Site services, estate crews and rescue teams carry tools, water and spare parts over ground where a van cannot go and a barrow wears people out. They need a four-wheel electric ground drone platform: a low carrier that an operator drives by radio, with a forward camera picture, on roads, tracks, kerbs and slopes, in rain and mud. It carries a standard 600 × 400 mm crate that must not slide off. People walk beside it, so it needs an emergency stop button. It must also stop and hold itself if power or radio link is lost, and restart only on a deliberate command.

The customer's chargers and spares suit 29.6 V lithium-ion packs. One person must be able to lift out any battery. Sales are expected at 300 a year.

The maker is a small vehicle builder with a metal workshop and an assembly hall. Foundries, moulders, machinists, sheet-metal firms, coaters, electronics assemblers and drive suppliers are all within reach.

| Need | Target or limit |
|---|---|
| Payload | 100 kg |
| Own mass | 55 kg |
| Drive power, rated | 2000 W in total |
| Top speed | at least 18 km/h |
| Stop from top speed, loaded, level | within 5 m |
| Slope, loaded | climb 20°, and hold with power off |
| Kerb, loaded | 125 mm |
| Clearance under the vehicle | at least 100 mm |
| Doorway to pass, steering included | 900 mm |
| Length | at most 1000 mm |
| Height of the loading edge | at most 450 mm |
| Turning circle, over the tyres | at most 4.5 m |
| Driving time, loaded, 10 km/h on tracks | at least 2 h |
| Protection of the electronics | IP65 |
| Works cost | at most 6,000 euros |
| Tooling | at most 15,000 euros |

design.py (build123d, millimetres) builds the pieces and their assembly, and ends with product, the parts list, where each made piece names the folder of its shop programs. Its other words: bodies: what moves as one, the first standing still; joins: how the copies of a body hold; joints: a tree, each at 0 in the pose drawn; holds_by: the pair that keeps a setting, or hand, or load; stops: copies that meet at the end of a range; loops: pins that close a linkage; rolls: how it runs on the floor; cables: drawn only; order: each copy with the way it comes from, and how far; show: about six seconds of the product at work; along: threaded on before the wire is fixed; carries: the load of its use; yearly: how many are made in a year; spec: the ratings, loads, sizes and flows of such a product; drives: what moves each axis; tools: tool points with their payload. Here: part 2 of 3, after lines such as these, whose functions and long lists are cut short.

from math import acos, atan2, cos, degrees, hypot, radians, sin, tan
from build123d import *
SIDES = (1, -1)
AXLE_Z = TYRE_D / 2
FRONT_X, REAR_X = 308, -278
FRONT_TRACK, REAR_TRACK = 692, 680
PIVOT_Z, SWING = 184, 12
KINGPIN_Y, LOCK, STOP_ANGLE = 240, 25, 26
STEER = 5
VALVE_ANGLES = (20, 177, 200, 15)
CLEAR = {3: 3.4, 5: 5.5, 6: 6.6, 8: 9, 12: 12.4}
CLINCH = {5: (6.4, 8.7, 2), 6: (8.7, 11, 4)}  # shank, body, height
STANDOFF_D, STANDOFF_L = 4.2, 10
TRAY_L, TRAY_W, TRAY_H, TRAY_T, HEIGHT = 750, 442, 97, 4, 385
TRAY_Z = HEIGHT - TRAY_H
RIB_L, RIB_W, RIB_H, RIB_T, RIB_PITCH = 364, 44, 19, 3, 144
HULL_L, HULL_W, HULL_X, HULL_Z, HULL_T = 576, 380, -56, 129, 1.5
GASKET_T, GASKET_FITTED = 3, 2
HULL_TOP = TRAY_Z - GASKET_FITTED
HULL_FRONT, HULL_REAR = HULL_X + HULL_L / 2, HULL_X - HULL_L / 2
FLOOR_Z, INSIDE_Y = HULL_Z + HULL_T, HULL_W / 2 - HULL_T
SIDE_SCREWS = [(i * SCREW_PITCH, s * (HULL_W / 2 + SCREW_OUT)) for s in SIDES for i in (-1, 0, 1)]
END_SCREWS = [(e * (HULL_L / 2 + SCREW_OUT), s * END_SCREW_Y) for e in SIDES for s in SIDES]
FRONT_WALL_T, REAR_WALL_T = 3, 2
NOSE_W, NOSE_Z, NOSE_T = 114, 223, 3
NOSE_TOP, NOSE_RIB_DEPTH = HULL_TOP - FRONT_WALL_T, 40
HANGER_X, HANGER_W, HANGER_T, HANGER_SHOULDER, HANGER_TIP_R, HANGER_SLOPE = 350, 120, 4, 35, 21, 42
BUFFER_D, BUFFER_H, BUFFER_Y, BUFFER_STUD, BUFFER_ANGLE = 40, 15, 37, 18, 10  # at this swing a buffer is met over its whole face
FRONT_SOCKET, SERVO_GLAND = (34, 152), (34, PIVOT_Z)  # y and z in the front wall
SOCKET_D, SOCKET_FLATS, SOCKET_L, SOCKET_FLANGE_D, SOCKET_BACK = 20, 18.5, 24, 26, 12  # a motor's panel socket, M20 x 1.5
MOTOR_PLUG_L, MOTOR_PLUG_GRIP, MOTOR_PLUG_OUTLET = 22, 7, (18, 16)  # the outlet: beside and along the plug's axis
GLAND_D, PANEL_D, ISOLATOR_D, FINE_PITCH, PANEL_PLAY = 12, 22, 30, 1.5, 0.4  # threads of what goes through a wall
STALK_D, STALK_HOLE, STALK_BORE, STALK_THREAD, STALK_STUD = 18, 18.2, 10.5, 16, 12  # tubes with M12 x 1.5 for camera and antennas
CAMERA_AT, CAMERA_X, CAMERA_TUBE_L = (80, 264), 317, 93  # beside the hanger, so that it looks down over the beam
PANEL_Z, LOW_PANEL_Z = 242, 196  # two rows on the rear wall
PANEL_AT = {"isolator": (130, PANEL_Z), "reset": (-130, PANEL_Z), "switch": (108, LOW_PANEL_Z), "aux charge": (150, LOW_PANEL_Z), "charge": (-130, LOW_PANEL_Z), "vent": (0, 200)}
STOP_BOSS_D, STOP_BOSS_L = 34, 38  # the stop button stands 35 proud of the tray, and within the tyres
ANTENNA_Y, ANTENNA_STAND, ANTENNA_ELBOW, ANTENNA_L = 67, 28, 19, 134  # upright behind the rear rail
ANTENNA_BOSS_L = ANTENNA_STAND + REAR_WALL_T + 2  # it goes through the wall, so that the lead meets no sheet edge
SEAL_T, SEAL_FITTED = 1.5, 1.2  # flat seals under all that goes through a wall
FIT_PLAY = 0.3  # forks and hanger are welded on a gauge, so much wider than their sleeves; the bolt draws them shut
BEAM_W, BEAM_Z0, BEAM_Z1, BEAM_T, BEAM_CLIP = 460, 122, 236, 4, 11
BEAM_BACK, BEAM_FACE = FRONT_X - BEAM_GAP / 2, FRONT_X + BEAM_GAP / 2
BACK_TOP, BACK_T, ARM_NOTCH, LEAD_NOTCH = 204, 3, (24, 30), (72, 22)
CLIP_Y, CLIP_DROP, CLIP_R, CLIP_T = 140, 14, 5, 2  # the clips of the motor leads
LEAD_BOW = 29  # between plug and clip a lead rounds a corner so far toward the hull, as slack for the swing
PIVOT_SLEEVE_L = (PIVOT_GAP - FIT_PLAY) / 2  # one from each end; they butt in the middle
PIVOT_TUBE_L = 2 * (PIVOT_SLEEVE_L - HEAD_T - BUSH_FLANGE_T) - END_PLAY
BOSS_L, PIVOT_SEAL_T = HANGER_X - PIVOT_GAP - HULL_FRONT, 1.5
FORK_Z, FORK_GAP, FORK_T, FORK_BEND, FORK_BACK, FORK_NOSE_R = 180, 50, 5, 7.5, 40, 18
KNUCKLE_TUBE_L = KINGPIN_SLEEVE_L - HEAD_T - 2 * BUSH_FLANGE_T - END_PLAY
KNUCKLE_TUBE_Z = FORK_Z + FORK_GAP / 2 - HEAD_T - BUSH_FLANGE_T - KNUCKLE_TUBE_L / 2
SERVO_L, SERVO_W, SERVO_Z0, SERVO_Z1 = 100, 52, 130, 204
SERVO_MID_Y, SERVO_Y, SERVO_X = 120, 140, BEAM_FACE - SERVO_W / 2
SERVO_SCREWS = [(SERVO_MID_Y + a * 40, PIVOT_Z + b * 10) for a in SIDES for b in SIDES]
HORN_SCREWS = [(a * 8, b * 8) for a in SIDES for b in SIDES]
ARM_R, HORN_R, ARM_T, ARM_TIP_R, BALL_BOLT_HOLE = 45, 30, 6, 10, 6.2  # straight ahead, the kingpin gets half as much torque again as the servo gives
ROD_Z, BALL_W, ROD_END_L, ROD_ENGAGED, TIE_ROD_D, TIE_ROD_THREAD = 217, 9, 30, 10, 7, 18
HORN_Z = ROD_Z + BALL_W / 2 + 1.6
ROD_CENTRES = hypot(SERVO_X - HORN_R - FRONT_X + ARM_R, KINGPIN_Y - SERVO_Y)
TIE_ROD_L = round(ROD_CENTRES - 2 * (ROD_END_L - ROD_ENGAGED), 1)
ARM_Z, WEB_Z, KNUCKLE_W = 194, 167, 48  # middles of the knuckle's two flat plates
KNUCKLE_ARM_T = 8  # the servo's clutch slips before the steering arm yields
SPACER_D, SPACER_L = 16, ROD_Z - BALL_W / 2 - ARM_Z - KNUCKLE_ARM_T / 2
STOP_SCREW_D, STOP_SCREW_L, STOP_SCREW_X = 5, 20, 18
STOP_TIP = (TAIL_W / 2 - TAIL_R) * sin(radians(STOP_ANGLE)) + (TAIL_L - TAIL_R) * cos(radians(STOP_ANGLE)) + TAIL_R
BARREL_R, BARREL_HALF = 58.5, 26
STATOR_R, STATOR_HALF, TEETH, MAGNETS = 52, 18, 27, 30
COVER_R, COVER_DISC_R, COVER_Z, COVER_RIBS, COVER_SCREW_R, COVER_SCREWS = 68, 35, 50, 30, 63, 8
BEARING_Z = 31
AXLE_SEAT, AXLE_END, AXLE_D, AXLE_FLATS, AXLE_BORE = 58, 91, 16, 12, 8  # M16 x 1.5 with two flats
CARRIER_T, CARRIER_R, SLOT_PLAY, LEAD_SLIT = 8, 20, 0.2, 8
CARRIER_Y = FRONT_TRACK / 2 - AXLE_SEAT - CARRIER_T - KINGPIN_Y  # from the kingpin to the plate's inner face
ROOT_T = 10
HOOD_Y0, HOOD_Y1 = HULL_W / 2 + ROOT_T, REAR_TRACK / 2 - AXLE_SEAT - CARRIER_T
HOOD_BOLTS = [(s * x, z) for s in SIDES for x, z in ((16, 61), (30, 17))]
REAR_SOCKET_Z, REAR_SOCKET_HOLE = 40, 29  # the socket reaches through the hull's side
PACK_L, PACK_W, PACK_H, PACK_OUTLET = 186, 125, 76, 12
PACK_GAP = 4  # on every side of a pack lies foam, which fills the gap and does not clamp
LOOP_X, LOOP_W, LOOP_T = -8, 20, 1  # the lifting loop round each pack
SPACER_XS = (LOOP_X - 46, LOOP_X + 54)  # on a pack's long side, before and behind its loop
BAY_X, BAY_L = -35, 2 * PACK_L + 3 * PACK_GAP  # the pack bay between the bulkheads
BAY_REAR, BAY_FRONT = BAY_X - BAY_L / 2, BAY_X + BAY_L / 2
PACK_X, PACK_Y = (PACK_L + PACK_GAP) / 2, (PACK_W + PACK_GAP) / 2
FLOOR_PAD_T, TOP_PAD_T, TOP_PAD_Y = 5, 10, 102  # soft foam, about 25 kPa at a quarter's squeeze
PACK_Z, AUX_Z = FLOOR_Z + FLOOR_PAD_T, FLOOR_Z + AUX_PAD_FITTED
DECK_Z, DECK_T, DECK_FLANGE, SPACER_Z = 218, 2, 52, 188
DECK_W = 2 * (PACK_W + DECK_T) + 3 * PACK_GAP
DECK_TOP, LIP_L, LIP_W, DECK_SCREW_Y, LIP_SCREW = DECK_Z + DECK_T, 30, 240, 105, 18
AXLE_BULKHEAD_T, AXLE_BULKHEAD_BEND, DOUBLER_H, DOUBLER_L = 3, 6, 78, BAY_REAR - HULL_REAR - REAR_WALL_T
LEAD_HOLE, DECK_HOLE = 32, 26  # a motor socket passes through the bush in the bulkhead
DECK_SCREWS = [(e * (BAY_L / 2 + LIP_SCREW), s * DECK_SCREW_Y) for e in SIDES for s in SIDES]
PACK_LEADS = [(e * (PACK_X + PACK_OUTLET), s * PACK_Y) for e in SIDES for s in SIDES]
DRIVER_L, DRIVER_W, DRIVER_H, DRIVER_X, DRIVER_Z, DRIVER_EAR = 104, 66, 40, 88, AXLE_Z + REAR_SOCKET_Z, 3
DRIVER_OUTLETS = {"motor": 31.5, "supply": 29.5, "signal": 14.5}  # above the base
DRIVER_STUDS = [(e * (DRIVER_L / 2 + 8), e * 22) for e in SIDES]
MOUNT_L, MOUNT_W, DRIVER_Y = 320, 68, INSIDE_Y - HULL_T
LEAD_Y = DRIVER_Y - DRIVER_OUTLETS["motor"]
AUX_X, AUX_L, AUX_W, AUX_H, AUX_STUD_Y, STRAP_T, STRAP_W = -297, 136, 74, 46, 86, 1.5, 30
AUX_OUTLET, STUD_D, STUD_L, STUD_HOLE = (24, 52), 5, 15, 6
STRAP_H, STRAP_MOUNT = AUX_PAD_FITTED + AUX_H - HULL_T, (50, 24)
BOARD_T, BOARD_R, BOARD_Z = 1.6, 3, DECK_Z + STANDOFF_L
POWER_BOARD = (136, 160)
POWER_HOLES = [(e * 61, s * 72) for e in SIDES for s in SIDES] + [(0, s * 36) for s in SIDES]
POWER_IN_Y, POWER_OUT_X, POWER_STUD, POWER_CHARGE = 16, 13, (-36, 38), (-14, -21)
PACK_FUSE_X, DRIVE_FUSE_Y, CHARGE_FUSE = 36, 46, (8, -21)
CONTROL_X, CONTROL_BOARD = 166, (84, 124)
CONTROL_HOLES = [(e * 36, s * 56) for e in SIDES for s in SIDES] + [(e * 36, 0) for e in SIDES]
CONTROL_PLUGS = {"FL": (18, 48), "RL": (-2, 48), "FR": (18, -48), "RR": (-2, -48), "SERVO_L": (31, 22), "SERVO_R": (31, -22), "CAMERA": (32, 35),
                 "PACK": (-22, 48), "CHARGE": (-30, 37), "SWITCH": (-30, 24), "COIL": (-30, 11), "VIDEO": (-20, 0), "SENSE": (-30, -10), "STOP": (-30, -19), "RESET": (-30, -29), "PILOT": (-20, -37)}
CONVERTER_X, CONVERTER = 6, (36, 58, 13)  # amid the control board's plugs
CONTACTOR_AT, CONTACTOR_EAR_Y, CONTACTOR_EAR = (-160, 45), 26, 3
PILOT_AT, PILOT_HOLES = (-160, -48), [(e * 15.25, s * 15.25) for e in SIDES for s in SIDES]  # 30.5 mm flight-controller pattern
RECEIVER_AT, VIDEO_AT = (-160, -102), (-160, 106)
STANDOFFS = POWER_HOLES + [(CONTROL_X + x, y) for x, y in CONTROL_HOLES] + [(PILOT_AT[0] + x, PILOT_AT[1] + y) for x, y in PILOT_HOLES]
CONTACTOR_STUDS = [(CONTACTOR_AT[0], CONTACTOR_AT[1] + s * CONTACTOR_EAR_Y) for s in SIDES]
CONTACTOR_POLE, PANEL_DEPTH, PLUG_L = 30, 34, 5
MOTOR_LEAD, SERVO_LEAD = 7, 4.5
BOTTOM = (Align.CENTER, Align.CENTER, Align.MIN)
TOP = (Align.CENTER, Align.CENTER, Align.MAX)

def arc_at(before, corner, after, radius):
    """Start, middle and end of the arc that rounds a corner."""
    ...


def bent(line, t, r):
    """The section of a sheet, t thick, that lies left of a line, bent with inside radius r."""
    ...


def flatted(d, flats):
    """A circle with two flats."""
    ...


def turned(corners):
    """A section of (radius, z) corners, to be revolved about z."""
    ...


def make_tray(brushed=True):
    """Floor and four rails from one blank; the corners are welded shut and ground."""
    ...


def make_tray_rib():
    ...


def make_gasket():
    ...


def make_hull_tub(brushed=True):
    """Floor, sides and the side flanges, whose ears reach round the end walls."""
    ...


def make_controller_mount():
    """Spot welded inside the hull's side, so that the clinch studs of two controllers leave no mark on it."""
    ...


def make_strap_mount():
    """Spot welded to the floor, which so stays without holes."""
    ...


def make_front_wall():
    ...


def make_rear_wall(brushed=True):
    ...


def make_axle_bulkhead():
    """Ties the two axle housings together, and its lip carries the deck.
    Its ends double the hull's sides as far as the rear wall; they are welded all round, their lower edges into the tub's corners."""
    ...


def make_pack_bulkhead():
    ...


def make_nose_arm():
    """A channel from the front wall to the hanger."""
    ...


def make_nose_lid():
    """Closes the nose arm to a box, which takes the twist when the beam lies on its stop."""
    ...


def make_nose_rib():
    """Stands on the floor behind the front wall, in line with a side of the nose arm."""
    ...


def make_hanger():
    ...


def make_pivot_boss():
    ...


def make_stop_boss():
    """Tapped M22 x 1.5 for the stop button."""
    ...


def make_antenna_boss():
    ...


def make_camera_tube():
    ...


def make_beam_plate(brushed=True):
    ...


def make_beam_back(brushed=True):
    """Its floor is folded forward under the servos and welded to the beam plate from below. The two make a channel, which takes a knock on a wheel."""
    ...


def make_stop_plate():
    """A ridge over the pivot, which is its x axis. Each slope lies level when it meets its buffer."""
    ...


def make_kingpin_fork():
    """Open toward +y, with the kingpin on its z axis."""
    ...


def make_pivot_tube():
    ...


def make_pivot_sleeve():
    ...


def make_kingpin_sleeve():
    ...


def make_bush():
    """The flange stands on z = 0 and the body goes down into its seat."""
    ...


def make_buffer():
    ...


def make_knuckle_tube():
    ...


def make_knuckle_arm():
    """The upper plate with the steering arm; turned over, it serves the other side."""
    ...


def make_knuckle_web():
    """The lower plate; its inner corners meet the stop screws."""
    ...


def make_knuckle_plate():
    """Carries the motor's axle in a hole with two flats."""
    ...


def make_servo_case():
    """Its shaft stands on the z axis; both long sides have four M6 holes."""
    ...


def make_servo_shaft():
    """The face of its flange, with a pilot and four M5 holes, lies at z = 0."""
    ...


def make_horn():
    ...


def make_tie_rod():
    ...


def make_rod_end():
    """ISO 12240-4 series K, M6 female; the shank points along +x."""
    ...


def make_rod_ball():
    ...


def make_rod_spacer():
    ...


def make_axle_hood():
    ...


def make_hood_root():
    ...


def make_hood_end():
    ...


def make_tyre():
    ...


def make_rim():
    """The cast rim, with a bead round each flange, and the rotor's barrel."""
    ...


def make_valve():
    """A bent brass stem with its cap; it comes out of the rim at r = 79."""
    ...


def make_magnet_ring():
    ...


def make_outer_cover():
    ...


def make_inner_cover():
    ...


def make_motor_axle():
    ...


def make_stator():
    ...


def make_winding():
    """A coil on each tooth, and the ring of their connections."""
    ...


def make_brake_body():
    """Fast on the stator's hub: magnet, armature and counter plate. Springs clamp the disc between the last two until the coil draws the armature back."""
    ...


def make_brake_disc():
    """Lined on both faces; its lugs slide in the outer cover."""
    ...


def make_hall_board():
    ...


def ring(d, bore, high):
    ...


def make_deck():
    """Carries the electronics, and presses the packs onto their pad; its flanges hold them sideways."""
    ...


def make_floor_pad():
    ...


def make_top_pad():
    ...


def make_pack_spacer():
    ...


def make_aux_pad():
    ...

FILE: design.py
def make_aux_strap():
    y, top = AUX_L / 2 + STRAP_T, STRAP_H
    with BuildPart() as strap:
        extrude(Plane.YZ * bent([(-AUX_STUD_Y - 10, 0), (STRAP_T - y, 0), (STRAP_T - y, top), (y - STRAP_T, top), (y - STRAP_T, 0), (AUX_STUD_Y + 10, 0)], STRAP_T, STRAP_T), STRAP_W / 2, both=True)
        extrude(Plane.XZ * bent([(-AUX_W / 2, top - 16), (-AUX_W / 2, top), (AUX_W / 2, top), (AUX_W / 2, top - 16)], STRAP_T, STRAP_T), STRAP_W / 2, both=True)
        with Locations(*[(0, s * AUX_STUD_Y) for s in SIDES]):
            Hole(STUD_HOLE / 2)
    return strap.part


def board(size, holes):
    with BuildPart() as part:
        with BuildSketch():
            RectangleRounded(*size, BOARD_R)
            with Locations(*holes):
                Circle(1.6, mode=Mode.SUBTRACT)
        extrude(amount=BOARD_T)
    return part.part


def make_power_board():
    with BuildPart() as part:
        add(board(POWER_BOARD, POWER_HOLES))
        with Locations(CHARGE_FUSE, *[(e * x, s * y) for x, y in ((PACK_FUSE_X, POWER_IN_Y), (POWER_OUT_X, DRIVE_FUSE_Y)) for e in SIDES for s in SIDES]):
            Hole(1.2)  # pegs of the fuse holders
    return part.part


def make_control_board():
    return board(CONTROL_BOARD, CONTROL_HOLES)


# ---- Bought electrics
def pack(length, width, high, outlet):
    with BuildPart() as part:
        Box(length, width, high, align=BOTTOM)
        fillet(part.edges(), 4)
        with Locations((*outlet, high)):
            Cylinder(7, 3, align=BOTTOM)
    return part.part


def make_drive_pack():
    return pack(PACK_L, PACK_W, PACK_H, (PACK_OUTLET, 0))


def make_lifting_loop():
    """Webbing round a pack, with a loop for the fingers that lies flat on top."""
    with BuildPart() as loop:
        with BuildSketch(Plane.YZ):
            for grow, mode in ((LOOP_T, Mode.ADD), (0, Mode.SUBTRACT)):
                with Locations((0, PACK_H / 2)):
                    RectangleRounded(PACK_W + 2 * grow, PACK_H + 2 * grow, 4 + grow, mode=mode)
                with Locations((-18, PACK_H + LOOP_T + 1)):
                    SlotOverall(74 + 2 * grow, 2 + 2 * grow, mode=mode)
        extrude(amount=LOOP_W / 2, both=True)
    return loop.part


def make_aux_pack():
    return pack(AUX_W, AUX_L, AUX_H, AUX_OUTLET)


def make_motor_controller():
    """A finned case on its base plate. Its three leads are fixed in grommets: the motor's at +x, the supply's and the signals' at -x."""
    with BuildPart() as case:
        with BuildSketch():
            RectangleRounded(DRIVER_L + 32, DRIVER_W, 4)
            with Locations(*DRIVER_STUDS):
                Circle(STUD_HOLE / 2, mode=Mode.SUBTRACT)
        extrude(amount=DRIVER_EAR)
        Box(DRIVER_L, DRIVER_W, DRIVER_H, align=BOTTOM)
        with Locations((0, 0, DRIVER_H)), GridLocations(0, 7, 1, 9):
            Box(DRIVER_L, 3.5, 2.5, align=TOP, mode=Mode.SUBTRACT)
        for end, name, d in ((1, "motor", 11), (-1, "supply", 10), (-1, "signal", 7)):
            with Locations((end * DRIVER_L / 2, 0, DRIVER_OUTLETS[name])):
                Cylinder(d / 2, 2 * PLUG_L, rotation=(0, 90, 0))
    return case.part


def make_motor_socket():
    """It ends a controller's motor lead, and goes through the wall from inside; its flange stands on z = 0."""
    with BuildPart() as socket:
        extrude(flatted(SOCKET_D, SOCKET_FLATS), -SOCKET_L)
        Cylinder(SOCKET_FLANGE_D / 2, 3, align=BOTTOM)
        Cylinder(8, SOCKET_BACK, align=BOTTOM)
    return socket.part


def make_motor_plug():
    """It ends a wheel's lead: the coupling ring opens at z = 0, and the lead leaves along +x."""
    with BuildPart() as plug:
        Cylinder(SOCKET_D / 2 + 2.5, MOTOR_PLUG_GRIP + 3, align=BOTTOM)
        Cylinder(SOCKET_D / 2 - 1, MOTOR_PLUG_L, align=BOTTOM)
        with Locations((0, 0, MOTOR_PLUG_OUTLET[1])):
            Cylinder(5.5, MOTOR_PLUG_OUTLET[0], rotation=(0, 90, 0), align=BOTTOM)
        Cylinder(SOCKET_D / 2, MOTOR_PLUG_GRIP, align=BOTTOM, mode=Mode.SUBTRACT)
    return plug.part


def make_contactor():
    with BuildPart() as contactor:
        with BuildSketch():
            RectangleRounded(20, 2 * CONTACTOR_EAR_Y + 14, 5)
            with Locations(*[(0, s * CONTACTOR_EAR_Y) for s in SIDES]):
                Circle(STUD_HOLE / 2, mode=Mode.SUBTRACT)
        extrude(amount=CONTACTOR_EAR)
        with BuildSketch():
            RectangleRounded(44, 38, 6)
        extrude(amount=40)
        with Locations((0, 0, CONTACTOR_POLE)):
            Cylinder(7, 2 * CONTACTOR_POLE, rotation=(0, 90, 0))
        with Locations((22, -10, 12)):
            Box(2 * PLUG_L, 8, 6)
    return contactor.part


def make_autopilot():
    with BuildPart() as pilot:
        with BuildSketch():
            RectangleRounded(40, 38, 3)
            with Locations(*PILOT_HOLES):
                Circle(1.6, mode=Mode.SUBTRACT)
        extrude(amount=BOARD_T)
        Box(40, 22, 9, align=BOTTOM)
        Box(20, 38, 7, align=BOTTOM)
    return pilot.part


def radio(length, width, high, fins):
    with BuildPart() as part:
        Box(length, width, high, align=BOTTOM)
        if fins:
            with Locations((0, 0, high)), GridLocations(0, 4, 1, fins):
                Box(length, 2, 3, align=TOP, mode=Mode.SUBTRACT)
    return part.part


def make_receiver():
    return radio(30, 18, 9, 0)


def make_video_transmitter():
    return radio(40, 32, 14, 7)


def make_converter():
    return radio(*CONVERTER, 14)


def panel_part(d, depth, head):
    """A threaded barrel that goes through a wall at z = 0, and the section of what stands outside."""
    with BuildPart() as part:
        revolve(turned([(0, -depth), (d / 2 - 0.5, -depth), (d / 2, 0.5 - depth), (d / 2, 0), *head]), Axis.Z)
    return part.part


def make_stop_button():
    return panel_part(PANEL_D, PANEL_DEPTH, [(15, 0), (15, 8), (9, 8), (9, 16), (20, 16), (20, 24, 4), (0, 27)])


def make_isolator():
    with BuildPart() as isolator:
        add(panel_part(ISOLATOR_D, PANEL_DEPTH, [(23, 0), (23, 6, 2), (16, 6), (16, 14), (0, 14)]))
        with BuildSketch(Plane.XY.offset(14)):
            SlotOverall(40, 10)
        extrude(amount=14)
    return isolator.part


def make_push_switch():
    return panel_part(PANEL_D, PANEL_DEPTH, [(15, 0), (15, 2.5, 1), (9, 2.5), (9, 4), (0, 4)])


def make_charge_socket():
    return panel_part(PANEL_D, PANEL_DEPTH, [(15, 0), (15, 3), (12, 3), (12, 14, 2), (0, 14)])


def make_camera():
    return panel_part(GLAND_D, STALK_STUD, [(9, 0), (9, 16, 1.5), (6, 16), (6, 19.5), (0, 21)])


def make_vent():
    return panel_part(GLAND_D, 9, [(8.5, 0), (8.5, 4), (7.5, 4), (7.5, 8, 1.5), (0, 8)])


def make_antenna():
    """A stud with a swivel elbow; the whip stands along +x."""
    with BuildPart() as antenna:
        add(panel_part(GLAND_D, STALK_STUD, [(9, 0), (9, 4), (6, 4), (6, ANTENNA_ELBOW + 6, 3), (0, ANTENNA_ELBOW + 6)]))
        with Locations(Location((0, 0, ANTENNA_ELBOW), (0, 90, 0))):
            add(revolve(turned([(0, 0), (4, 0), (4, 30), (3, ANTENNA_L, 2), (0, ANTENNA_L)]), Axis.Z, mode=Mode.PRIVATE))
    return antenna.part


# ---- Standard parts
def hexagon(flats):
    with BuildSketch(mode=Mode.PRIVATE) as sketch:
        RegularPolygon(flats / 2, 6, major_radius=False)
    return sketch.sketch


def screw(d, length, head, key, socket):
    """head: its section from under the head to the axis."""
    with BuildPart() as part:
        revolve(turned([(0, -length), (d / 2 - 0.5, -length), (d / 2, 0.5 - length), (d / 2, 0), *head]), Axis.Z)
        extrude(Plane.XY.offset(head[-1][1]) * hexagon(key), -socket, mode=Mode.SUBTRACT)
    return part.part


def cap_screw(d, length):
    """ISO 4762"""
    r, key = {5: (4.25, 4), 6: (5, 5), 8: (6.5, 6), 12: (9, 10)}[d]
    return screw(d, length, [(r, 0), (r, 0.9 * d), (r - 0.1 * d, d), (0, d)], key, 0.55 * d)


def button_screw(d, length):
    """ISO 7380"""
    r, high, key = {3: (2.85, 1.65, 2), 4: (3.8, 2.2, 2.5), 5: (4.75, 2.75, 3), 6: (5.25, 3.3, 4)}[d]
    return screw(d, length, [(r, 0), (r, 0.15 * high), (0.8 * r, 0.75 * high, high), (0.65 * key, high), (0, high)], key, 0.6 * high)


def nut(d, flats, high, collar=0):
    with BuildPart() as part:
        extrude(hexagon(flats), high)
        if collar:
            Cylinder(0.46 * flats, collar, align=BOTTOM)
        Hole(d / 2)
    return part.part


def make_kingpin_bolt():
    with BuildPart() as bolt:
        extrude(hexagon(18), 7.5)
        Cylinder(6, 80, align=TOP)
    return bolt.part


def make_stop_screw():
    with BuildPart() as part:
        Cylinder(STOP_SCREW_D / 2, STOP_SCREW_L, align=TOP)
        chamfer(part.edges().sort_by(Axis.Z)[0], 0.6)
        extrude(hexagon(2.5), -3, mode=Mode.SUBTRACT)
    return part.part


def clinch_nut(d):
    shank, body, high = CLINCH[d]
    with BuildPart() as part:
        Cylinder(body / 2, high, align=BOTTOM)
        Cylinder(shank / 2, 0.9, align=TOP)
        Hole(d / 2)
    return part.part


def make_clinch_stud():
    with BuildPart() as stud:
        Cylinder(STUD_D / 2, STUD_L, align=BOTTOM)
        chamfer(stud.edges().sort_by(Axis.Z)[-1], 0.6)
    return stud.part


def make_lead_clip():
    """The lead is pressed into its mouth once the wheel is on."""
    with BuildPart() as clip:
        with Locations((0, 3 - CLIP_DROP / 2)):
            Box(12, CLIP_DROP + 6, CLIP_T, align=BOTTOM)
        Hole(CLEAR[5] / 2)
        with Locations(Location((0, -CLIP_DROP, CLIP_R), (0, 90, 0))):
            Cylinder(CLIP_R, 12)
            Cylinder(MOTOR_LEAD / 2, 12, mode=Mode.SUBTRACT)
        with Locations((0, -CLIP_DROP, CLIP_R)):
            Box(12, MOTOR_LEAD - 2, CLIP_R, align=BOTTOM, mode=Mode.SUBTRACT)
    return clip.part


def lead_bush(hole):
    with BuildPart() as bush:
        Cylinder(hole / 2, AXLE_BULKHEAD_T, align=TOP)
        Cylinder(hole / 2 + 1.5, 1.5, align=BOTTOM)
        Hole(hole / 2 - 2)
    return bush.part


def gland(d, length, flats, high, cable):
    with BuildPart() as part:
        extrude(hexagon(flats), 3.5)
        r = 0.56 * flats
        revolve(turned([(0, -length), (d / 2, -length), (d / 2, 0), (0.4 * flats, 0), (0.4 * flats, 5.5), (r, 5.5), (r, high - 4, 6), (0.4 * flats, high), (0, high)]), Axis.Z)
        Hole(cable / 2)
    return part.part


# ---- Where things stand
def at(x, y, z, up=(0, 0, 1), along=None):
    """A place whose z points along up, and whose x points along the product's x where it can."""
    return Location(Plane((x, y, z), x_dir=along or ((0, 1, 0) if abs(up[0]) == 1 else (1, 0, 0)), z_dir=up))


def horn_angle(s, steer):
    """Where the horn of side s stands for an angle of its wheel; both are 0 straight ahead."""
    x, y = SERVO_X - FRONT_X + ARM_R * cos(radians(steer)), s * (SERVO_Y - KINGPIN_Y) + ARM_R * sin(radians(steer))
    reach = hypot(x, y)
    return degrees(atan2(y, x) + s * acos((HORN_R ** 2 + reach ** 2 - ROD_CENTRES ** 2) / (2 * HORN_R * reach)))


DOWN, FORWARD, BACK = (0, 0, -1), (1, 0, 0), (-1, 0, 0)
DECK = Pos(BAY_X, 0, 0)
KINGPINS = [Pos(FRONT_X, s * KINGPIN_Y) * Rot(0, 0, STEER) for s in SIDES]
SERVOS = [Pos(SERVO_X, s * SERVO_Y) * Rot(0, 0, horn_angle(s, STEER)) for s in SIDES]
FORKS = [Pos(FRONT_X, s * KINGPIN_Y, FORK_Z) * Rot(0, 0, 90 - 90 * s) for s in SIDES]
OUTER_BALLS, INNER_BALLS = ([place * Pos(-r, 0, ROD_Z) for place in places] for places, r in ((KINGPINS, ARM_R), (SERVOS, HORN_R)))
RODS = [Location(Plane((a.position + b.position) / 2, x_dir=b.position - a.position, z_dir=(0, 0, 1))) for a, b in zip(INNER_BALLS, OUTER_BALLS)]
ROD_ENDS = [rod * Rot(0, 0, turn) * Pos(-ROD_CENTRES / 2, 0) for rod in RODS for turn in (0, 180)]
AXLES = [k * at(0, s * (FRONT_TRACK / 2 - KINGPIN_Y), AXLE_Z, (0, s, 0)) for k, s in zip(KINGPINS, SIDES)] + [at(REAR_X, s * REAR_TRACK / 2, AXLE_Z, (0, s, 0)) for s in SIDES]
ROTORS = [axle * Rot(0, 0, angle) for axle, angle in zip(AXLES, VALVE_ANGLES)]
MOTOR_SIDES = (Location(), Rot(180, 0, 0))
HOODS = [at(REAR_X, s * HULL_W / 2, AXLE_Z, (0, s, 0), (-s, 0, 0)) for s in SIDES]
BEARINGS = [(at(FRONT_X - FIT_PLAY / 2, 0, PIVOT_Z, FORWARD), PIVOT_TUBE_L)] + [(k * Pos(0, 0, KNUCKLE_TUBE_Z), KNUCKLE_TUBE_L) for k in KINGPINS]
MOUNTS = [at(BAY_X, s * INSIDE_Y, DRIVER_Z, (0, -s, 0)) for s in SIDES]
DRIVERS = [at(BAY_X + e * DRIVER_X, s * DRIVER_Y, DRIVER_Z, (0, -s, 0), (e, 0, 0)) for e in SIDES for s in SIDES]
STRAP_MOUNTS = [Pos(AUX_X, s * AUX_STUD_Y, FLOOR_Z) for s in SIDES]
# Each clinch stud: its place, its sheet's thickness and that of what it holds
STUDS = ([(driver * Pos(*p), HULL_T, DRIVER_EAR) for driver in DRIVERS for p in DRIVER_STUDS] + [(mount * Pos(0, 0, HULL_T), HULL_T, STRAP_T) for mount in STRAP_MOUNTS]
         + [(DECK * Pos(*p, DECK_TOP), DECK_T, CONTACTOR_EAR) for p in CONTACTOR_STUDS])
TRAY_FIXINGS = [(HULL_X + x, y, t) for (x, y), t in zip(SIDE_SCREWS + END_SCREWS, [HULL_T] * 6 + [FRONT_WALL_T] * 2 + [REAR_WALL_T] * 2)]
PANEL = {name: at(HULL_REAR, y, z, BACK) for name, (y, z) in PANEL_AT.items()}
PANEL_22 = [PANEL[name] for name in ("reset", "switch", "charge", "aux charge")]
STOP = at(HULL_REAR - STOP_BOSS_L, 0, PANEL_Z, BACK)
ANTENNAS = [at(HULL_REAR - ANTENNA_STAND, s * ANTENNA_Y, PANEL_Z, BACK, (0, 0, 1)) for s in SIDES]
CLIPS = [at(BEAM_BACK - BACK_T, s * CLIP_Y, AXLE_Z + CLIP_DROP, BACK, (0, -1, 0)) for s in SIDES]
CAMERA = at(CAMERA_X, *CAMERA_AT, FORWARD)
SERVO_GLANDS = [at(HULL_FRONT, s * SERVO_GLAND[0], SERVO_GLAND[1], FORWARD) for s in SIDES]
# Each motor socket: its place on the inner face of its wall, and that wall's thickness
SOCKETS = ([(at(HULL_FRONT - FRONT_WALL_T, s * FRONT_SOCKET[0], FRONT_SOCKET[1], BACK, (0, 0, s)), FRONT_WALL_T) for s in SIDES]
           + [(hood * Pos(0, REAR_SOCKET_Z) * Rot(180, 0, 0), ROOT_T) for hood in HOODS])
MOTOR_PLUGS = [place * Pos(0, 0, SEAL_FITTED - SOCKET_L + MOTOR_PLUG_GRIP) * Rot(180, 0, 0) * Rot(0, 0, -90) for place, t in SOCKETS]
PACKS = [DECK * Pos(e * PACK_X, s * PACK_Y, PACK_Z) * Rot(0, 0, 90 - 90 * e) for e in SIDES for s in SIDES]
LOOPS = [DECK * Pos(e * (PACK_X + LOOP_X), s * PACK_Y, PACK_Z) * Rot(0, 0, 90 - 90 * s) for e in SIDES for s in SIDES]
# Foam spacers: four on the bulkheads, two on the front packs, four on the left packs, eight on the deck's flanges
PACK_SPACERS = ([DECK * at(e * BAY_L / 2, s * (PACK_Y + 5), SPACER_Z - 14, (-e, 0, 0)) for e in SIDES for s in SIDES] + [DECK * at(PACK_GAP / 2, s * PACK_Y, SPACER_Z - 14, BACK) for s in SIDES]
                + [DECK * at(e * (PACK_X + x), y, SPACER_Z, (0, way, 0)) for y, way in ((PACK_GAP / 2, -1), (DECK_W / 2 - DECK_T, -1), (DECK_T - DECK_W / 2, 1)) for e in SIDES for x in SPACER_XS])
HOOD_SCREWS = [hood * Pos(*p, -HULL_T - AXLE_BULKHEAD_T) * Rot(180, 0, 0) for hood in HOODS for p in HOOD_BOLTS]


def behind(place, t):
    """The other face of a wall, t thick, facing away from it."""
    return place * Pos(0, 0, -t) * Rot(180, 0, 0)


def sealed(place):
    """On top of a squeezed seal."""
    return place * Pos(0, 0, SEAL_FITTED)


def each(piece, places):
    return [place * piece for place in places]


if __name__ == "__main__":
    assembly = Compound(children=[
        Location((HULL_X, 0, HULL_Z)) * make_hull_tub(),  # Hull tub-1
        Location((HULL_FRONT, 0, HULL_Z)) * make_front_wall(),  # Front wall-1
        Location((HULL_REAR, 0, HULL_Z), (0, 0, 180)) * make_rear_wall(),  # Rear wall-1
        Location((BAY_REAR, 0, FLOOR_Z)) * make_axle_bulkhead(),  # Axle bulkhead-1
        Location((BAY_FRONT, 0, FLOOR_Z)) * make_pack_bulkhead(),  # Pack bulkhead-1
        Location((HULL_FRONT, 0, NOSE_Z)) * make_nose_arm(),  # Nose arm-1
        Location((HANGER_X, 0, PIVOT_Z)) * make_hanger(),  # Hanger-1
        Location((HANGER_X, 0, NOSE_TOP)) * make_nose_lid(),  # Nose lid-1
        *each(make_nose_rib(), [Pos(HULL_FRONT - FRONT_WALL_T, s * (NOSE_W - NOSE_T) / 2, FLOOR_Z) for s in SIDES]),  # Nose rib
        at(HULL_FRONT + BOSS_L / 2, 0, PIVOT_Z, FORWARD) * make_pivot_boss(),  # Pivot boss-1
        CAMERA * Pos(0, 0, -CAMERA_TUBE_L / 2) * make_camera_tube(),  # Camera tube-1
        STOP * Pos(0, 0, -STOP_BOSS_L / 2) * make_stop_boss(),  # Stop boss-1
        *each(make_antenna_boss(), [place * Pos(0, 0, -ANTENNA_BOSS_L / 2) for place in ANTENNAS]),  # Antenna boss
        *each(make_controller_mount(), MOUNTS),  # Controller mount
        *each(make_strap_mount(), STRAP_MOUNTS),  # Strap mount
        *each(make_clinch_stud(), [place * Pos(0, 0, -sheet) for place, sheet, t in STUDS]),  # Clinch stud
        *each(clinch_nut(6), [at(x, y, HULL_TOP - t, DOWN) for x, y, t in TRAY_FIXINGS]),  # Flange nut
        *each(clinch_nut(5), [DECK * at(x, y, DECK_Z - (HULL_T if x > 0 else AXLE_BULKHEAD_T), DOWN) for x, y in DECK_SCREWS]),  # Deck nut
        *each(make_buffer(), [Pos(FRONT_X, s * BUFFER_Y, NOSE_Z) for s in SIDES]),  # Buffer
        *each(nut(8, 13, 6.8, 9.2), [Pos(FRONT_X, s * BUFFER_Y, NOSE_Z + NOSE_T) for s in SIDES]),  # Lock nut M8
        *each(ring(10, 5.3, 1), [place * Pos(0, 0, t) for place, sheet, t in STUDS]),  # Stud washer
        *each(nut(5, 8, 4.7, 6.2), [place * Pos(0, 0, t + 1) for place, sheet, t in STUDS] + [behind(clip, BACK_T) for clip in CLIPS]),  # Lock nut M5
        Location((HULL_X, 0, HULL_TOP)) * make_gasket(),  # Gasket-1
        *each(ring(12, 6.4, GASKET_FITTED), [Pos(x, y, HULL_TOP) for x, y, t in TRAY_FIXINGS]),  # Gasket spacer
        Location((0, 0, TRAY_Z)) * make_tray(),  # Tray-1
        *each(make_tray_rib(), [Pos(HULL_X + i * RIB_PITCH, 0, TRAY_Z) for i in (-1, 0, 1)]),  # Tray rib
        *each(button_screw(6, 14), [Pos(x, y, TRAY_Z + TRAY_T) for x, y, t in TRAY_FIXINGS]),  # Tray screw

        *each(make_hood_root(), HOODS),  # Hood root
        *each(make_axle_hood(), [hood * Pos(0, 0, ROOT_T) for hood in HOODS]),  # Axle hood
        *each(make_hood_end(), [hood * Pos(0, 0, HOOD_Y1 - HULL_W / 2) for hood in HOODS]),  # Hood end
        *each(ring(16, 8.4, 1.6), HOOD_SCREWS),  # Hood washer
        *each(cap_screw(8, 16), [place * Pos(0, 0, 1.6) for place in HOOD_SCREWS]),  # Hood screw
        *each(make_motor_socket(), [sealed(place) for place, t in SOCKETS]),  # Motor socket
        *each(make_motor_plug(), MOTOR_PLUGS),  # Motor plug
        *each(ring(SOCKET_FLANGE_D, SOCKET_D, SEAL_T), [place for place, t in SOCKETS]),  # Gland seal M20
        *each(nut(SOCKET_D, 26, 5), [behind(place, t) for place, t in SOCKETS]),  # Gland nut M20
        *each(lead_bush(LEAD_HOLE), [at(BAY_REAR - AXLE_BULKHEAD_T, s * LEAD_Y, DRIVER_Z, BACK) for s in SIDES]),  # Lead bush
        *each(gland(GLAND_D, 8, 15, 22, SERVO_LEAD), map(sealed, SERVO_GLANDS)),  # Servo gland
        *each(ring(GLAND_D + 4, GLAND_D, SEAL_T), SERVO_GLANDS + [PANEL["vent"], *ANTENNAS, CAMERA]),  # Gland seal M12
        *each(nut(GLAND_D, 17, 4), [behind(place, FRONT_WALL_T) for place in SERVO_GLANDS] + [behind(PANEL["vent"], REAR_WALL_T)]),  # Gland nut M12

        Location((BEAM_FACE, 0, PIVOT_Z)) * make_beam_plate(),  # Beam plate-1
        Location((BEAM_BACK, 0, PIVOT_Z)) * make_beam_back(),  # Beam back-1
        Location((FRONT_X, 0, PIVOT_Z)) * make_stop_plate(),  # Stop plate-1
        *each(make_lead_clip(), CLIPS),  # Lead clip
        *each(button_screw(5, 12), [clip * Pos(0, 0, CLIP_T) for clip in CLIPS]),  # Clip screw
        *each(make_kingpin_fork(), FORKS),  # Kingpin fork
        BEARINGS[0][0] * make_pivot_tube(),  # Pivot tube-1
        *each(make_pivot_sleeve(), [BEARINGS[0][0] * side * Pos(0, 0, PIVOT_SLEEVE_L) for side in MOTOR_SIDES]),  # Pivot sleeve
        at(HANGER_X + HANGER_T, 0, PIVOT_Z, FORWARD) * cap_screw(12, 150),  # Pivot bolt-1
        at(HULL_FRONT - FRONT_WALL_T, 0, PIVOT_Z, BACK) * ring(19, 12.1, PIVOT_SEAL_T),  # Pivot seal-1
        *each(make_bush(), [place * side * Pos(0, 0, length / 2) for place, length in BEARINGS for side in MOTOR_SIDES]),  # Bush
        *each(make_kingpin_sleeve(), [fork * Pos(0, 0, FORK_GAP / 2) for fork in FORKS]),  # Kingpin sleeve
        *each(make_kingpin_bolt(), [behind(fork, FORK_GAP / 2 + FORK_T) for fork in FORKS]),  # Kingpin bolt
        *each(nut(12, 18, 10.8, 14.4), [at(HULL_FRONT - FRONT_WALL_T - PIVOT_SEAL_T, 0, PIVOT_Z, BACK)] + [fork * Pos(0, 0, FORK_GAP / 2 + FORK_T) for fork in FORKS]),  # Lock nut M12
        *each(make_stop_screw(), [fork * at(s * STOP_SCREW_X, -STOP_TIP - STOP_SCREW_L, WEB_Z - FORK_Z, (0, -1, 0)) for fork in FORKS for s in SIDES]),  # Stop screw
        *each(nut(STOP_SCREW_D, 8, 2.5), [fork * at(s * STOP_SCREW_X, -FORK_BACK, WEB_Z - FORK_Z, (0, -1, 0)) for fork in FORKS for s in SIDES]),  # Stop nut
        *each(make_knuckle_tube(), [place for place, length in BEARINGS[1:]]),  # Knuckle tube
        *each(make_knuckle_arm(), [k * Pos(0, 0, ARM_Z) * side for k, side in zip(KINGPINS, MOTOR_SIDES)]),  # Knuckle arm
        *each(make_knuckle_web(), [k * Pos(0, 0, WEB_Z) * side for k, side in zip(KINGPINS, MOTOR_SIDES)]),  # Knuckle web

        *each(make_knuckle_plate(), [k * at(0, s * CARRIER_Y, AXLE_Z, (0, s, 0), (-s, 0, 0)) for k, s in zip(KINGPINS, SIDES)]),  # Knuckle plate

        *each(make_servo_case(), [Location((SERVO_X, s * SERVO_Y, SERVO_Z0), (0, 0, 90 - 90 * s)) for s in SIDES]),  # Servo case
        *each(button_screw(6, 16), [at(BEAM_FACE + BEAM_T, s * y, z, FORWARD) for s in SIDES for y, z in SERVO_SCREWS]),  # Servo screw
        *each(make_servo_shaft(), [servo * Pos(0, 0, HORN_Z) for servo in SERVOS]),  # Servo shaft
        *each(make_horn(), [servo * Pos(0, 0, HORN_Z) for servo in SERVOS]),  # Horn
        *each(cap_screw(5, 12), [servo * Pos(*p, HORN_Z + ARM_T) for servo in SERVOS for p in HORN_SCREWS]),  # Horn screw
        *each(make_tie_rod(), [rod * Rot(0, 90, 0) for rod in RODS]),  # Tie rod
        *each(nut(6, 10, 3), [end * at(ROD_END_L, 0, 0, FORWARD) for end in ROD_ENDS]),  # Jam nut
        *each(make_rod_end(), ROD_ENDS),  # Rod end
        *each(make_rod_ball(), [ball for pair in zip(INNER_BALLS, OUTER_BALLS) for ball in pair]),  # Rod ball
        *each(ring(12, 6.4, 1.6), [ball * Pos(0, 0, BALL_W / 2) for ball in INNER_BALLS]),  # Ball washer
        *each(cap_screw(6, 25), [behind(ball, BALL_W / 2) for ball in INNER_BALLS]),  # Horn bolt
        *each(make_rod_spacer(), [ball * Pos(0, 0, -(BALL_W + SPACER_L) / 2) for ball in OUTER_BALLS]),  # Rod spacer
        *each(cap_screw(6, 40), [ball * Pos(0, 0, BALL_W / 2) for ball in OUTER_BALLS]),  # Arm bolt
        *each(nut(6, 10, 5.2, 7), [ball * Pos(0, 0, HORN_Z + ARM_T - ROD_Z) for ball in INNER_BALLS] + [behind(ball, ROD_Z - ARM_Z + KNUCKLE_ARM_T / 2) for ball in OUTER_BALLS]),  # Lock nut M6

        *each(make_motor_axle(), AXLES),  # Motor axle
        *each(make_stator(), AXLES),  # Stator
        *each(make_winding(), AXLES),  # Winding
        *each(make_brake_body(), AXLES),  # Brake body
        *each(make_brake_disc(), ROTORS),  # Brake disc
        *each(make_hall_board(), [axle * Pos(0, 0, -STATOR_HALF - 7) for axle in AXLES]),  # Hall board
        *each(ring(27, 20, 12), [axle * side * Pos(0, 0, BEARING_Z) for axle in AXLES for side in MOTOR_SIDES]),  # Bearing inner ring
        *each(ring(42, 27.2, 12), [rotor * side * Pos(0, 0, BEARING_Z) for rotor in ROTORS for side in MOTOR_SIDES]),  # Bearing outer ring
        *each(ring(30, 20.1, 5), [behind(rotor, BEARING_Z + 13) for rotor in ROTORS]),  # Shaft seal
        *each(make_rim(), ROTORS),  # Rim
        *each(make_magnet_ring(), ROTORS),  # Magnet ring
        *each(make_outer_cover(), ROTORS),  # Outer cover
        *each(make_inner_cover(), [behind(rotor, 0) for rotor in ROTORS]),  # Inner cover
        *each(button_screw(4, 12), [rotor * side * Rot(0, 0, (i + 0.5) * 360 / COVER_SCREWS) * Pos(COVER_SCREW_R, 0, BARREL_HALF + 4) for rotor in ROTORS for side in MOTOR_SIDES for i in range(COVER_SCREWS)]),  # Cover screw
        *each(make_tyre(), ROTORS),  # Tyre
        *each(make_valve(), ROTORS),  # Valve
        *each(ring(30, 17, 3), [behind(axle, AXLE_SEAT + CARRIER_T) for axle in AXLES]),  # Axle washer
        *each(nut(AXLE_D, 24, 14.8, 19.6), [behind(axle, AXLE_SEAT + CARRIER_T + 3) for axle in AXLES]),  # Axle nut

        *each(make_motor_controller(), DRIVERS),  # Motor controller
        Location((BAY_X, 0, FLOOR_Z)) * make_floor_pad(),  # Floor pad-1
        *each(make_drive_pack(), PACKS),  # Drive pack
        *each(make_lifting_loop(), LOOPS),  # Lifting loop
        *each(make_pack_spacer(), PACK_SPACERS),  # Pack spacer
        Location((AUX_X, 0, FLOOR_Z)) * make_aux_pad(),  # Aux pad-1
        Location((AUX_X, 0, AUX_Z)) * make_aux_pack(),  # Aux pack-1
        Location((AUX_X, 0, FLOOR_Z + HULL_T)) * make_aux_strap(),  # Aux strap-1
        Location((BAY_X, 0, DECK_Z)) * make_deck(),  # Deck-1
        *each(lead_bush(DECK_HOLE), [DECK * Pos(*p, DECK_TOP) for p in PACK_LEADS]),  # Deck bush
        *each(make_top_pad(), [Pos(BAY_X, s * TOP_PAD_Y, DECK_Z - TOP_PAD_T) for s in SIDES]),  # Top pad
        *each(button_screw(5, 8), [DECK * Pos(*p, DECK_TOP) for p in DECK_SCREWS]),  # Deck screw
        *each(ring(STANDOFF_D, 3, STANDOFF_L), [DECK * Pos(*p, DECK_Z) for p in STANDOFFS]),  # Standoff
        *each(button_screw(3, 6), [DECK * Pos(*p, BOARD_Z + BOARD_T) for p in STANDOFFS]),  # Board screw
        Location((BAY_X, 0, BOARD_Z)) * make_power_board(),  # Power board-1
        Location((BAY_X + CONTROL_X, 0, BOARD_Z)) * make_control_board(),  # Control board-1
        Location((BAY_X + CONTROL_X + CONVERTER_X, 0, BOARD_Z + BOARD_T)) * make_converter(),  # Converter-1
        DECK * Pos(*PILOT_AT, BOARD_Z) * make_autopilot(),  # Autopilot-1
        DECK * Pos(*CONTACTOR_AT, DECK_TOP) * make_contactor(),  # Contactor-1
        DECK * Pos(*RECEIVER_AT, DECK_TOP) * make_receiver(),  # Receiver-1
        DECK * Pos(*VIDEO_AT, DECK_TOP) * make_video_transmitter(),  # Video transmitter-1
        sealed(PANEL["isolator"]) * make_isolator(),  # Isolator-1
        sealed(STOP) * make_stop_button(),  # Stop button-1
        sealed(PANEL["reset"]) * make_push_switch(),  # Reset button-1
        sealed(PANEL["switch"]) * make_push_switch(),  # Power switch-1
        sealed(PANEL["charge"]) * make_charge_socket(),  # Charge socket-1
        sealed(PANEL["aux charge"]) * make_charge_socket(),  # Aux charge socket-1
        sealed(PANEL["vent"]) * make_vent(),  # Vent-1
        *each(make_antenna(), map(sealed, ANTENNAS)),  # Antenna
        sealed(CAMERA) * make_camera(),  # Camera-1
        PANEL["isolator"] * ring(ISOLATOR_D + 10, ISOLATOR_D, SEAL_T),  # Isolator seal-1
        *each(ring(PANEL_D + 8, PANEL_D, SEAL_T), PANEL_22 + [STOP]),  # Panel seal
        behind(PANEL["isolator"], REAR_WALL_T) * nut(ISOLATOR_D, 36, 5),  # Isolator nut-1
        *each(nut(PANEL_D, 27, 4), [behind(place, REAR_WALL_T) for place in PANEL_22]),  # Panel nut
    ])


# ---- The product
def n(piece, *numbers):
    """Names of copies."""
    return [f"{piece}-{i}" for i in numbers]


def xyz(v):
    return [round(c, 3) for c in v]


def made(piece, material, finish, *threads):
    return {piece: {"folder": piece.lower().replace(" ", "_"), "material": material, "finish": finish, **({"threads": list(threads)} if threads else {})}}


def bought(name, material, finish, grams, *threads):
    return {"bought": name, "material": material, "finish": finish, "grams": grams, **({"threads": list(threads)} if threads else {})}


def thread(male, d, pitch, start, end):
    """Ends that are plain numbers lie on the piece's z axis."""
    return {"male": male, "d": d, "pitch": pitch, "from": start if isinstance(start, list) else [0, 0, start], "to": end if isinstance(end, list) else [0, 0, end]}


def put(copies, way=None, travel=40):
    copies = [copies] if isinstance(copies, str) else copies
    return {"put": copies, "from": xyz(way), "travel": travel} if way is not None else {"put": copies}


def lead(d, finish, *runs):
    """A cable: each run is a body and the corners of the way on it, rounded to a little over three diameters. Between runs it hangs free."""
    through = []
    for body, corners in runs:
        points = [Vector(p) for p in corners]
        marks = [(points[0], points[1] - points[0])]
        for before, corner, after in zip(points, points[1:], points[2:]):
            start, middle, end = arc_at(before, corner, after, 3.05 * d)
            marks += [(start, corner - before), (end, after - corner)]
        marks.append((points[-1], points[-1] - points[-2]))
        through += [[body, xyz(p), xyz(way.normalized())] for (p, way), (q, _) in zip(marks, marks[1:] + [(Vector(), 0)]) if (p - q).length > 1.5]
    return {"d": d, "finish": finish, "through": through}


def inside(d, finish, *corners):
    """A cable within the hull; x counts from the middle of the pack bay."""
    return lead(d, finish, ("hull", [(BAY_X + x, y, z) for x, y, z in corners]))


def from_plug(name, high=248):
    """Up out of a plug on the control board."""
    x, y = CONTROL_PLUGS[name]
    return (CONTROL_X + x, y, BOARD_Z + BOARD_T), (CONTROL_X + x, y, high)


def lane(y, high=248):
    """Rearward along the edge of the deck, under the controllers' supply leads."""
    return (125, y, high), (65, y, DECK_TOP + 4), (-70, y, DECK_TOP + 4)


def to_panel(name):
    """Over the deck's rear edge, and down to the lower row of the rear wall."""
    y, z = PANEL_AT[name]
    return (-232, y, DECK_TOP + 6), (-255, y, z), (PANEL_BACK, y, z)


UP = (0, 0, 1)
S235, S355, ALUMINIUM = "mild steel S235", "structural steel S355", "aluminium 5052-H32"
OLIVE, BLACK, ZINC = "#4b543c paint", "#1c1c1e paint", "zinc steel"
MOTOR = "hub motor wheel 29.6 V 500 W, brushless with Hall sensors and a spring-applied brake 25 N m 24 V 12 W, on sealed 6004 bearings, with tubeless tyre 100/65-6.5"
SERVO = "steering servo 18-32 V 6.5 A, 20 N m rated and 40 N m stalled, sealed, with self-locking worm and steel gears, a slip clutch of 45 N m ahead of its position sensor, output flange and M12 socket"
WHEEL_TORQUE, WHEEL_PEAK, SERVO_TORQUE, SERVO_PEAK = 12, 25, 20, 40  # N m
ROD_END = "rod end ISO 12240-4 K, M6 female"
WHEELS = ("front left wheel", "front right wheel", "rear left wheel", "rear right wheel")
NAMED_SIDES = (("left", 1, 1), ("right", -1, 2))
PANEL_BACK = HULL_REAR + PANEL_DEPTH - SEAL_FITTED - BAY_X
PLUG_Z = BOARD_Z + BOARD_T + 4
SPACERS_ON_PACKS = {1: (5, 7, 8), 2: (6,), 3: (9, 10), 4: ()}


def stator_copies(i):
    return [*n("Motor axle", i), *n("Stator", i), *n("Winding", i), *n("Brake body", i), *n("Hall board", i), *n("Bearing inner ring", 2 * i - 1, 2 * i)]


def rotor_copies(i):
    screws = range(2 * COVER_SCREWS * (i - 1) + 1, 2 * COVER_SCREWS * i + 1)
    return [f"{piece}-{i}" for piece in ("Rim", "Magnet ring", "Brake disc", "Outer cover", "Inner cover", "Shaft seal", "Tyre", "Valve")] + n("Bearing outer ring", 2 * i - 1, 2 * i) + n("Cover screw", *screws)


def wheel_steps(i):
    out = Plane(AXLES[i - 1]).z_dir
    return [put(stator_copies(i) + rotor_copies(i), out), put(n("Axle washer", i), -out, 26), put(n("Axle nut", i), -out, 24)]


def knuckle_group(side, s, i):
    out = Plane(AXLES[i - 1]).z_dir
    steps = [put(n("Knuckle tube", i)), put(n("Knuckle arm", i), UP), put(n("Knuckle web", i), DOWN), put(n("Knuckle plate", i), out),
             put(n("Bush", 2 * i + 1), UP), put(n("Bush", 2 * i + 2), DOWN), put(n("Kingpin sleeve", i), UP, 60), *wheel_steps(i)]
    return [{"group": f"{side} knuckle", "steps": steps}, put(f"@{side} knuckle", out, 80), put(n("Kingpin bolt", i), DOWN, 85), put(n("Lock nut M12", i + 1), UP, 22)]


def hood_group(side, s, i):
    out, inward = (0, s, 0), (0, -s, 0)
    steps = [put(n("Hood root", i)), put(n("Axle hood", i), out), put(n("Hood end", i), out)]
    return [{"group": f"{side} housing", "steps": steps}, put(f"@{side} housing", out),
            *[put(n(piece, *range(4 * i - 3, 4 * i + 1)), inward, 20) for piece in ("Hood washer", "Hood screw")]]


def socket_steps(i):
    inward = Plane(SOCKETS[i - 1][0]).z_dir
    way = [xyz(inward * (28 if i < 3 else 42)), [0, 0, 150]]
    return [put(n("Gland seal M20", i), inward, 10), {"put": n("Motor socket", i), "path": way}, put(n("Gland nut M20", i), -inward, 22)]


def plug_step(i):
    """A plug comes up from below; a front one passes beside its socket, through the window in the beam's back."""
    plug = Plane(MOTOR_PLUGS[i - 1])
    off = plug.z_dir * (MOTOR_PLUG_GRIP + 1)
    return {"put": n("Motor plug", i), "path": [xyz(off), *([xyz(plug.x_dir * (SOCKET_D + 3)), xyz(-off)] if i < 3 else []), [0, 0, -70]]}


def pack_group(i, spacers):
    """A pack with its loop, and the spacers that are stuck to it."""
    steps = [put(n("Drive pack", i)), put(n("Lifting loop", i), -Plane(PACKS[i - 1]).x_dir, 100), *[put(n("Pack spacer", k), Plane(PACK_SPACERS[k - 1]).z_dir, 10) for k in spacers]]
    return [{"group": f"pack {i}", "steps": steps}, put(f"@pack {i}", UP, 170)]


def linkage_group(side, s, i):
    along = Plane(RODS[i - 1]).x_dir
    rod = [put(n("Tie rod", i))]
    for end, way in ((2 * i - 1, -along), (2 * i, along)):
        rod += [put(n("Jam nut", end), way, 20), put(n("Rod end", end) + n("Rod ball", end), way, 20)]
    rod += [put(n("Horn bolt", i), DOWN), put(n("Ball washer", i), UP), put(n("Horn", i), UP), put(n("Lock nut M6", i), UP)]
    return [put(n("Rod spacer", i), UP, 30), {"group": f"{side} linkage", "steps": rod}, put(f"@{side} linkage", UP, 30), put(n("Horn screw", *range(4 * i - 3, 4 * i + 1)), UP, 20),
            put(n("Arm bolt", i), UP, 45), put(n("Lock nut M6", i + 2), DOWN, 14)]


def steering(left, right):
    return {f"{side} steering": round(horn_angle(s, angle) - horn_angle(s, STEER), 2) for (side, s, i), angle in zip(NAMED_SIDES, (left, right))}


def wheel_leads(e, s, i):
    """From a controller to its socket in the hull, and from the plug outside into the motor's hollow axle."""
    start, socket = (BAY_X + e * (DRIVER_X + DRIVER_L / 2 + PLUG_L), s * LEAD_Y, DRIVER_Z), (sealed(SOCKETS[i - 1][0]) * Pos(0, 0, SOCKET_BACK)).position
    outlet, axle = (MOTOR_PLUGS[i - 1] * Pos(MOTOR_PLUG_OUTLET[0], 0, MOTOR_PLUG_OUTLET[1])).position, [(AXLES[i - 1] * Pos(0, 0, z)).position for z in (-AXLE_END - 1, -20)]
    if e < 0:
        return [lead(MOTOR_LEAD, "black rubber", ("hull", [start, (REAR_X, s * LEAD_Y, DRIVER_Z), socket])),
                lead(MOTOR_LEAD, "black rubber", ("hull", [outlet, (REAR_X, outlet.Y, AXLE_Z), axle[1]]))]
    clip = [(BEAM_BACK - BACK_T - CLIP_R, s * (CLIP_Y + y), AXLE_Z) for y in (-8, 12)]
    leave, enter = outlet + Vector(0, s * 11, 0), Vector(clip[0]) - Vector(0, s * 8, 0)
    bow = (leave + enter) / 2 - Vector(LEAD_BOW, 0, 0)
    return [lead(MOTOR_LEAD, "black rubber", ("hull", [start, (186, s * LEAD_Y, DRIVER_Z), (186, socket.Y, socket.Z), socket])),
            lead(MOTOR_LEAD, "black rubber", ("hull", [outlet, leave, (bow + 3 * leave) / 4]), ("beam", [(bow + 3 * enter) / 4, enter, clip[1]]), (f"{NAMED_SIDES[i - 1][0]} knuckle", axle))]


def servo_lead(s, plug):
    gy, gz = SERVO_GLAND
    x, y = CONTROL_PLUGS[plug]
    way = [(BAY_X + CONTROL_X + x, y, BOARD_Z + BOARD_T), (BAY_X + CONTROL_X + x, y, 252), (205, s * gy, 252), (205, s * gy, gz), (HULL_FRONT + 23, s * gy, gz)]
    socket = SERVO_MID_Y - SERVO_L / 2 - 3
    return lead(SERVO_LEAD, "black rubber", ("hull", way), ("beam", [(SERVO_X - 16, s * (socket - 16), gz), (SERVO_X, s * (socket - 16), gz), (SERVO_X, s * socket, gz)]))


def controller_leads(e, s, plug):
    socket, y = e * (DRIVER_X - DRIVER_L / 2 - PLUG_L), s * (DRIVER_Y - DRIVER_OUTLETS["supply"])
    x, signal_y, rise = e * POWER_OUT_X, s * (DRIVER_Y - DRIVER_OUTLETS["signal"]), from_plug(plug)
    run_y = signal_y if e > 0 else signal_y + s * 7
    return [inside(6, "red rubber", (x, s * POWER_BOARD[1] / 2, PLUG_Z), (x, y, PLUG_Z), (x - e, y, DRIVER_Z), (socket, y, DRIVER_Z)),
            inside(3, "grey rubber", *rise, (rise[1][0], run_y, 248), (120, run_y, 214), (socket - e * 11, run_y, 214), (socket - e * 11, signal_y, DRIVER_Z), (socket, signal_y, DRIVER_Z))]


product = {
    "name": "Four-wheel electric ground carrier, 4 x 500 W",
    "yearly": 300,
    "pieces": {
        **made("Hull tub", S235, OLIVE), **made("Front wall", S235, OLIVE), **made("Rear wall", S235, OLIVE), **made("Axle bulkhead", S355, OLIVE), **made("Pack bulkhead", S235, OLIVE),
        **made("Controller mount", S235, OLIVE), **made("Strap mount", S235, OLIVE), **made("Nose arm", S235, OLIVE),
        **made("Nose lid", S235, OLIVE), **made("Nose rib", S235, OLIVE), **made("Hanger", S355, OLIVE), **made("Pivot boss", S355, OLIVE),
        **made("Stop boss", S355, OLIVE, thread(False, PANEL_D, FINE_PITCH, STOP_BOSS_L / 2, -STOP_BOSS_L / 2)),
        **made("Antenna boss", S355, OLIVE, thread(False, GLAND_D, FINE_PITCH, ANTENNA_BOSS_L / 2, ANTENNA_BOSS_L / 2 - STALK_THREAD)),
        **made("Camera tube", S355, OLIVE, thread(False, GLAND_D, FINE_PITCH, CAMERA_TUBE_L / 2, CAMERA_TUBE_L / 2 - STALK_THREAD)),
        **made("Tray", ALUMINIUM, OLIVE), **made("Tray rib", ALUMINIUM, OLIVE), **made("Gasket", "foam", "black foam"),
        **made("Hood root", S355, BLACK), **made("Axle hood", S235, BLACK), **made("Hood end", S355, BLACK),
        **made("Beam plate", S355, OLIVE), **made("Beam back", S355, OLIVE), **made("Stop plate", S355, OLIVE), **made("Kingpin fork", S355, OLIVE), **made("Pivot tube", S355, OLIVE),
        **made("Pivot sleeve", "stainless steel 420", "stainless steel"), **made("Kingpin sleeve", "stainless steel 420", "stainless steel"),
        **made("Knuckle tube", S355, BLACK), **made("Knuckle arm", S355, BLACK), **made("Knuckle web", S355, BLACK), **made("Knuckle plate", S355, BLACK),
        **made("Tie rod", "stainless steel 303", "stainless steel", *[thread(True, 6, 1, s * TIE_ROD_L / 2, s * (TIE_ROD_L / 2 - TIE_ROD_THREAD + 2)) for s in SIDES]),
        **made("Horn", S355, BLACK), **made("Rod spacer", "stainless steel 303", "stainless steel"),
        **made("Deck", ALUMINIUM, "aluminium"), **made("Aux strap", ALUMINIUM, "aluminium"),
        **made("Floor pad", "foam", "black foam"), **made("Top pad", "foam", "black foam"), **made("Aux pad", "foam", "black foam"), **made("Pack spacer", "foam", "black foam"),
        **made("Power board", "FR4", "green"), **made("Control board", "FR4", "green"),

        "Motor axle": bought(MOTOR, "steel", "steel", 320, thread(True, AXLE_D, 1.5, -AXLE_SEAT - 2, -AXLE_END)),
        "Stator": bought(MOTOR, "electrical steel", "steel", 780), "Winding": bought(MOTOR, "copper", "copper", 290), "Hall board": bought(MOTOR, "FR4", "green plastic", 3),
        "Brake body": bought(MOTOR, "steel", "steel", 600), "Brake disc": bought(MOTOR, "steel", "#5a4632 plastic", 50),
        "Bearing inner ring": bought(MOTOR, "steel", "steel", 22), "Bearing outer ring": bought(MOTOR, "steel", "steel", 47), "Shaft seal": bought(MOTOR, "rubber NBR", "black rubber", 4),
        "Rim": bought(MOTOR, "aluminium", "#141416 paint", 720), "Magnet ring": bought(MOTOR, "steel", "steel", 480),
        "Outer cover": bought(MOTOR, "aluminium", "#58585e paint", 190), "Inner cover": bought(MOTOR, "aluminium", "#58585e paint", 185), "Cover screw": bought(MOTOR, "steel", ZINC, 1.5),
        "Tyre": bought(MOTOR, "rubber NR", "black rubber", 880), "Valve": bought(MOTOR, "brass", "brass", 12),
        "Servo case": bought(SERVO, "aluminium", "#1c1c1e paint", 780, *[thread(False, 6, 1, [s * SERVO_W / 2, y - SERVO_Y, z - SERVO_Z0], [s * (SERVO_W / 2 - 14), y - SERVO_Y, z - SERVO_Z0]) for s in SIDES for y, z in SERVO_SCREWS]),
        "Servo shaft": bought(SERVO, "steel", "steel", 75, *[thread(False, 5, 0.8, [*p, 0], [*p, -9]) for p in HORN_SCREWS]),
        "Rod end": bought(ROD_END, "steel", ZINC, 21, thread(False, 6, 1, [ROD_END_L, 0, 0], [ROD_END_L - 14, 0, 0])), "Rod ball": bought(ROD_END, "steel", "chrome", 5),
        "Bush": bought("flanged bush 16 x 20 x 15, oiled sintered bronze", "sintered bronze", "bronze", 15),
        "Buffer": bought("rubber buffer 40 x 15, 70 Shore A, with M8 stud", "rubber NR", "black rubber", 45, thread(True, 8, 1.25, 0, BUFFER_STUD)),

        "Drive pack": bought("lithium-ion battery pack 8S 29.6 V 20 Ah, with protection board and thermistor", "PVC", "#2a4f9e plastic", 2750),
        "Lifting loop": bought("sewn battery lifting strap, polyester webbing 20 x 1", "webbing", "black fabric", 9),
        "Aux pack": bought("lithium-ion battery pack 8S 29.6 V 7.5 Ah, with protection board and thermistor", "PVC", "#2a4f9e plastic", 1000),
        "Converter": bought("buck-boost converter module, 24-34 V to 24 V 16 A, with heat sink", "aluminium", "black plastic", 70),
        "Motor controller": bought("brushless motor controller 24-48 V 500 W, at peak 30 A from the supply and 60 A in the phases, with Hall inputs, CAN, regenerative braking, "
                                   "a 24 V enable supply for its gate drivers and its holding-brake output, and fixed leads", "aluminium", "aluminium", 240),
        "Motor socket": bought("panel socket M20 x 1.5, IP67, keyed, three poles of 60 A peak and seven of 2 A", "PA6", "black plastic", 20, thread(True, SOCKET_D, FINE_PITCH, 0, -SOCKET_L)),
        "Motor plug": bought("angled plug with M20 x 1.5 coupling ring, IP67, keyed, three poles of 60 A peak and seven of 2 A", "PA6", "black plastic", 20, thread(False, SOCKET_D, FINE_PITCH, 0, MOTOR_PLUG_GRIP)),
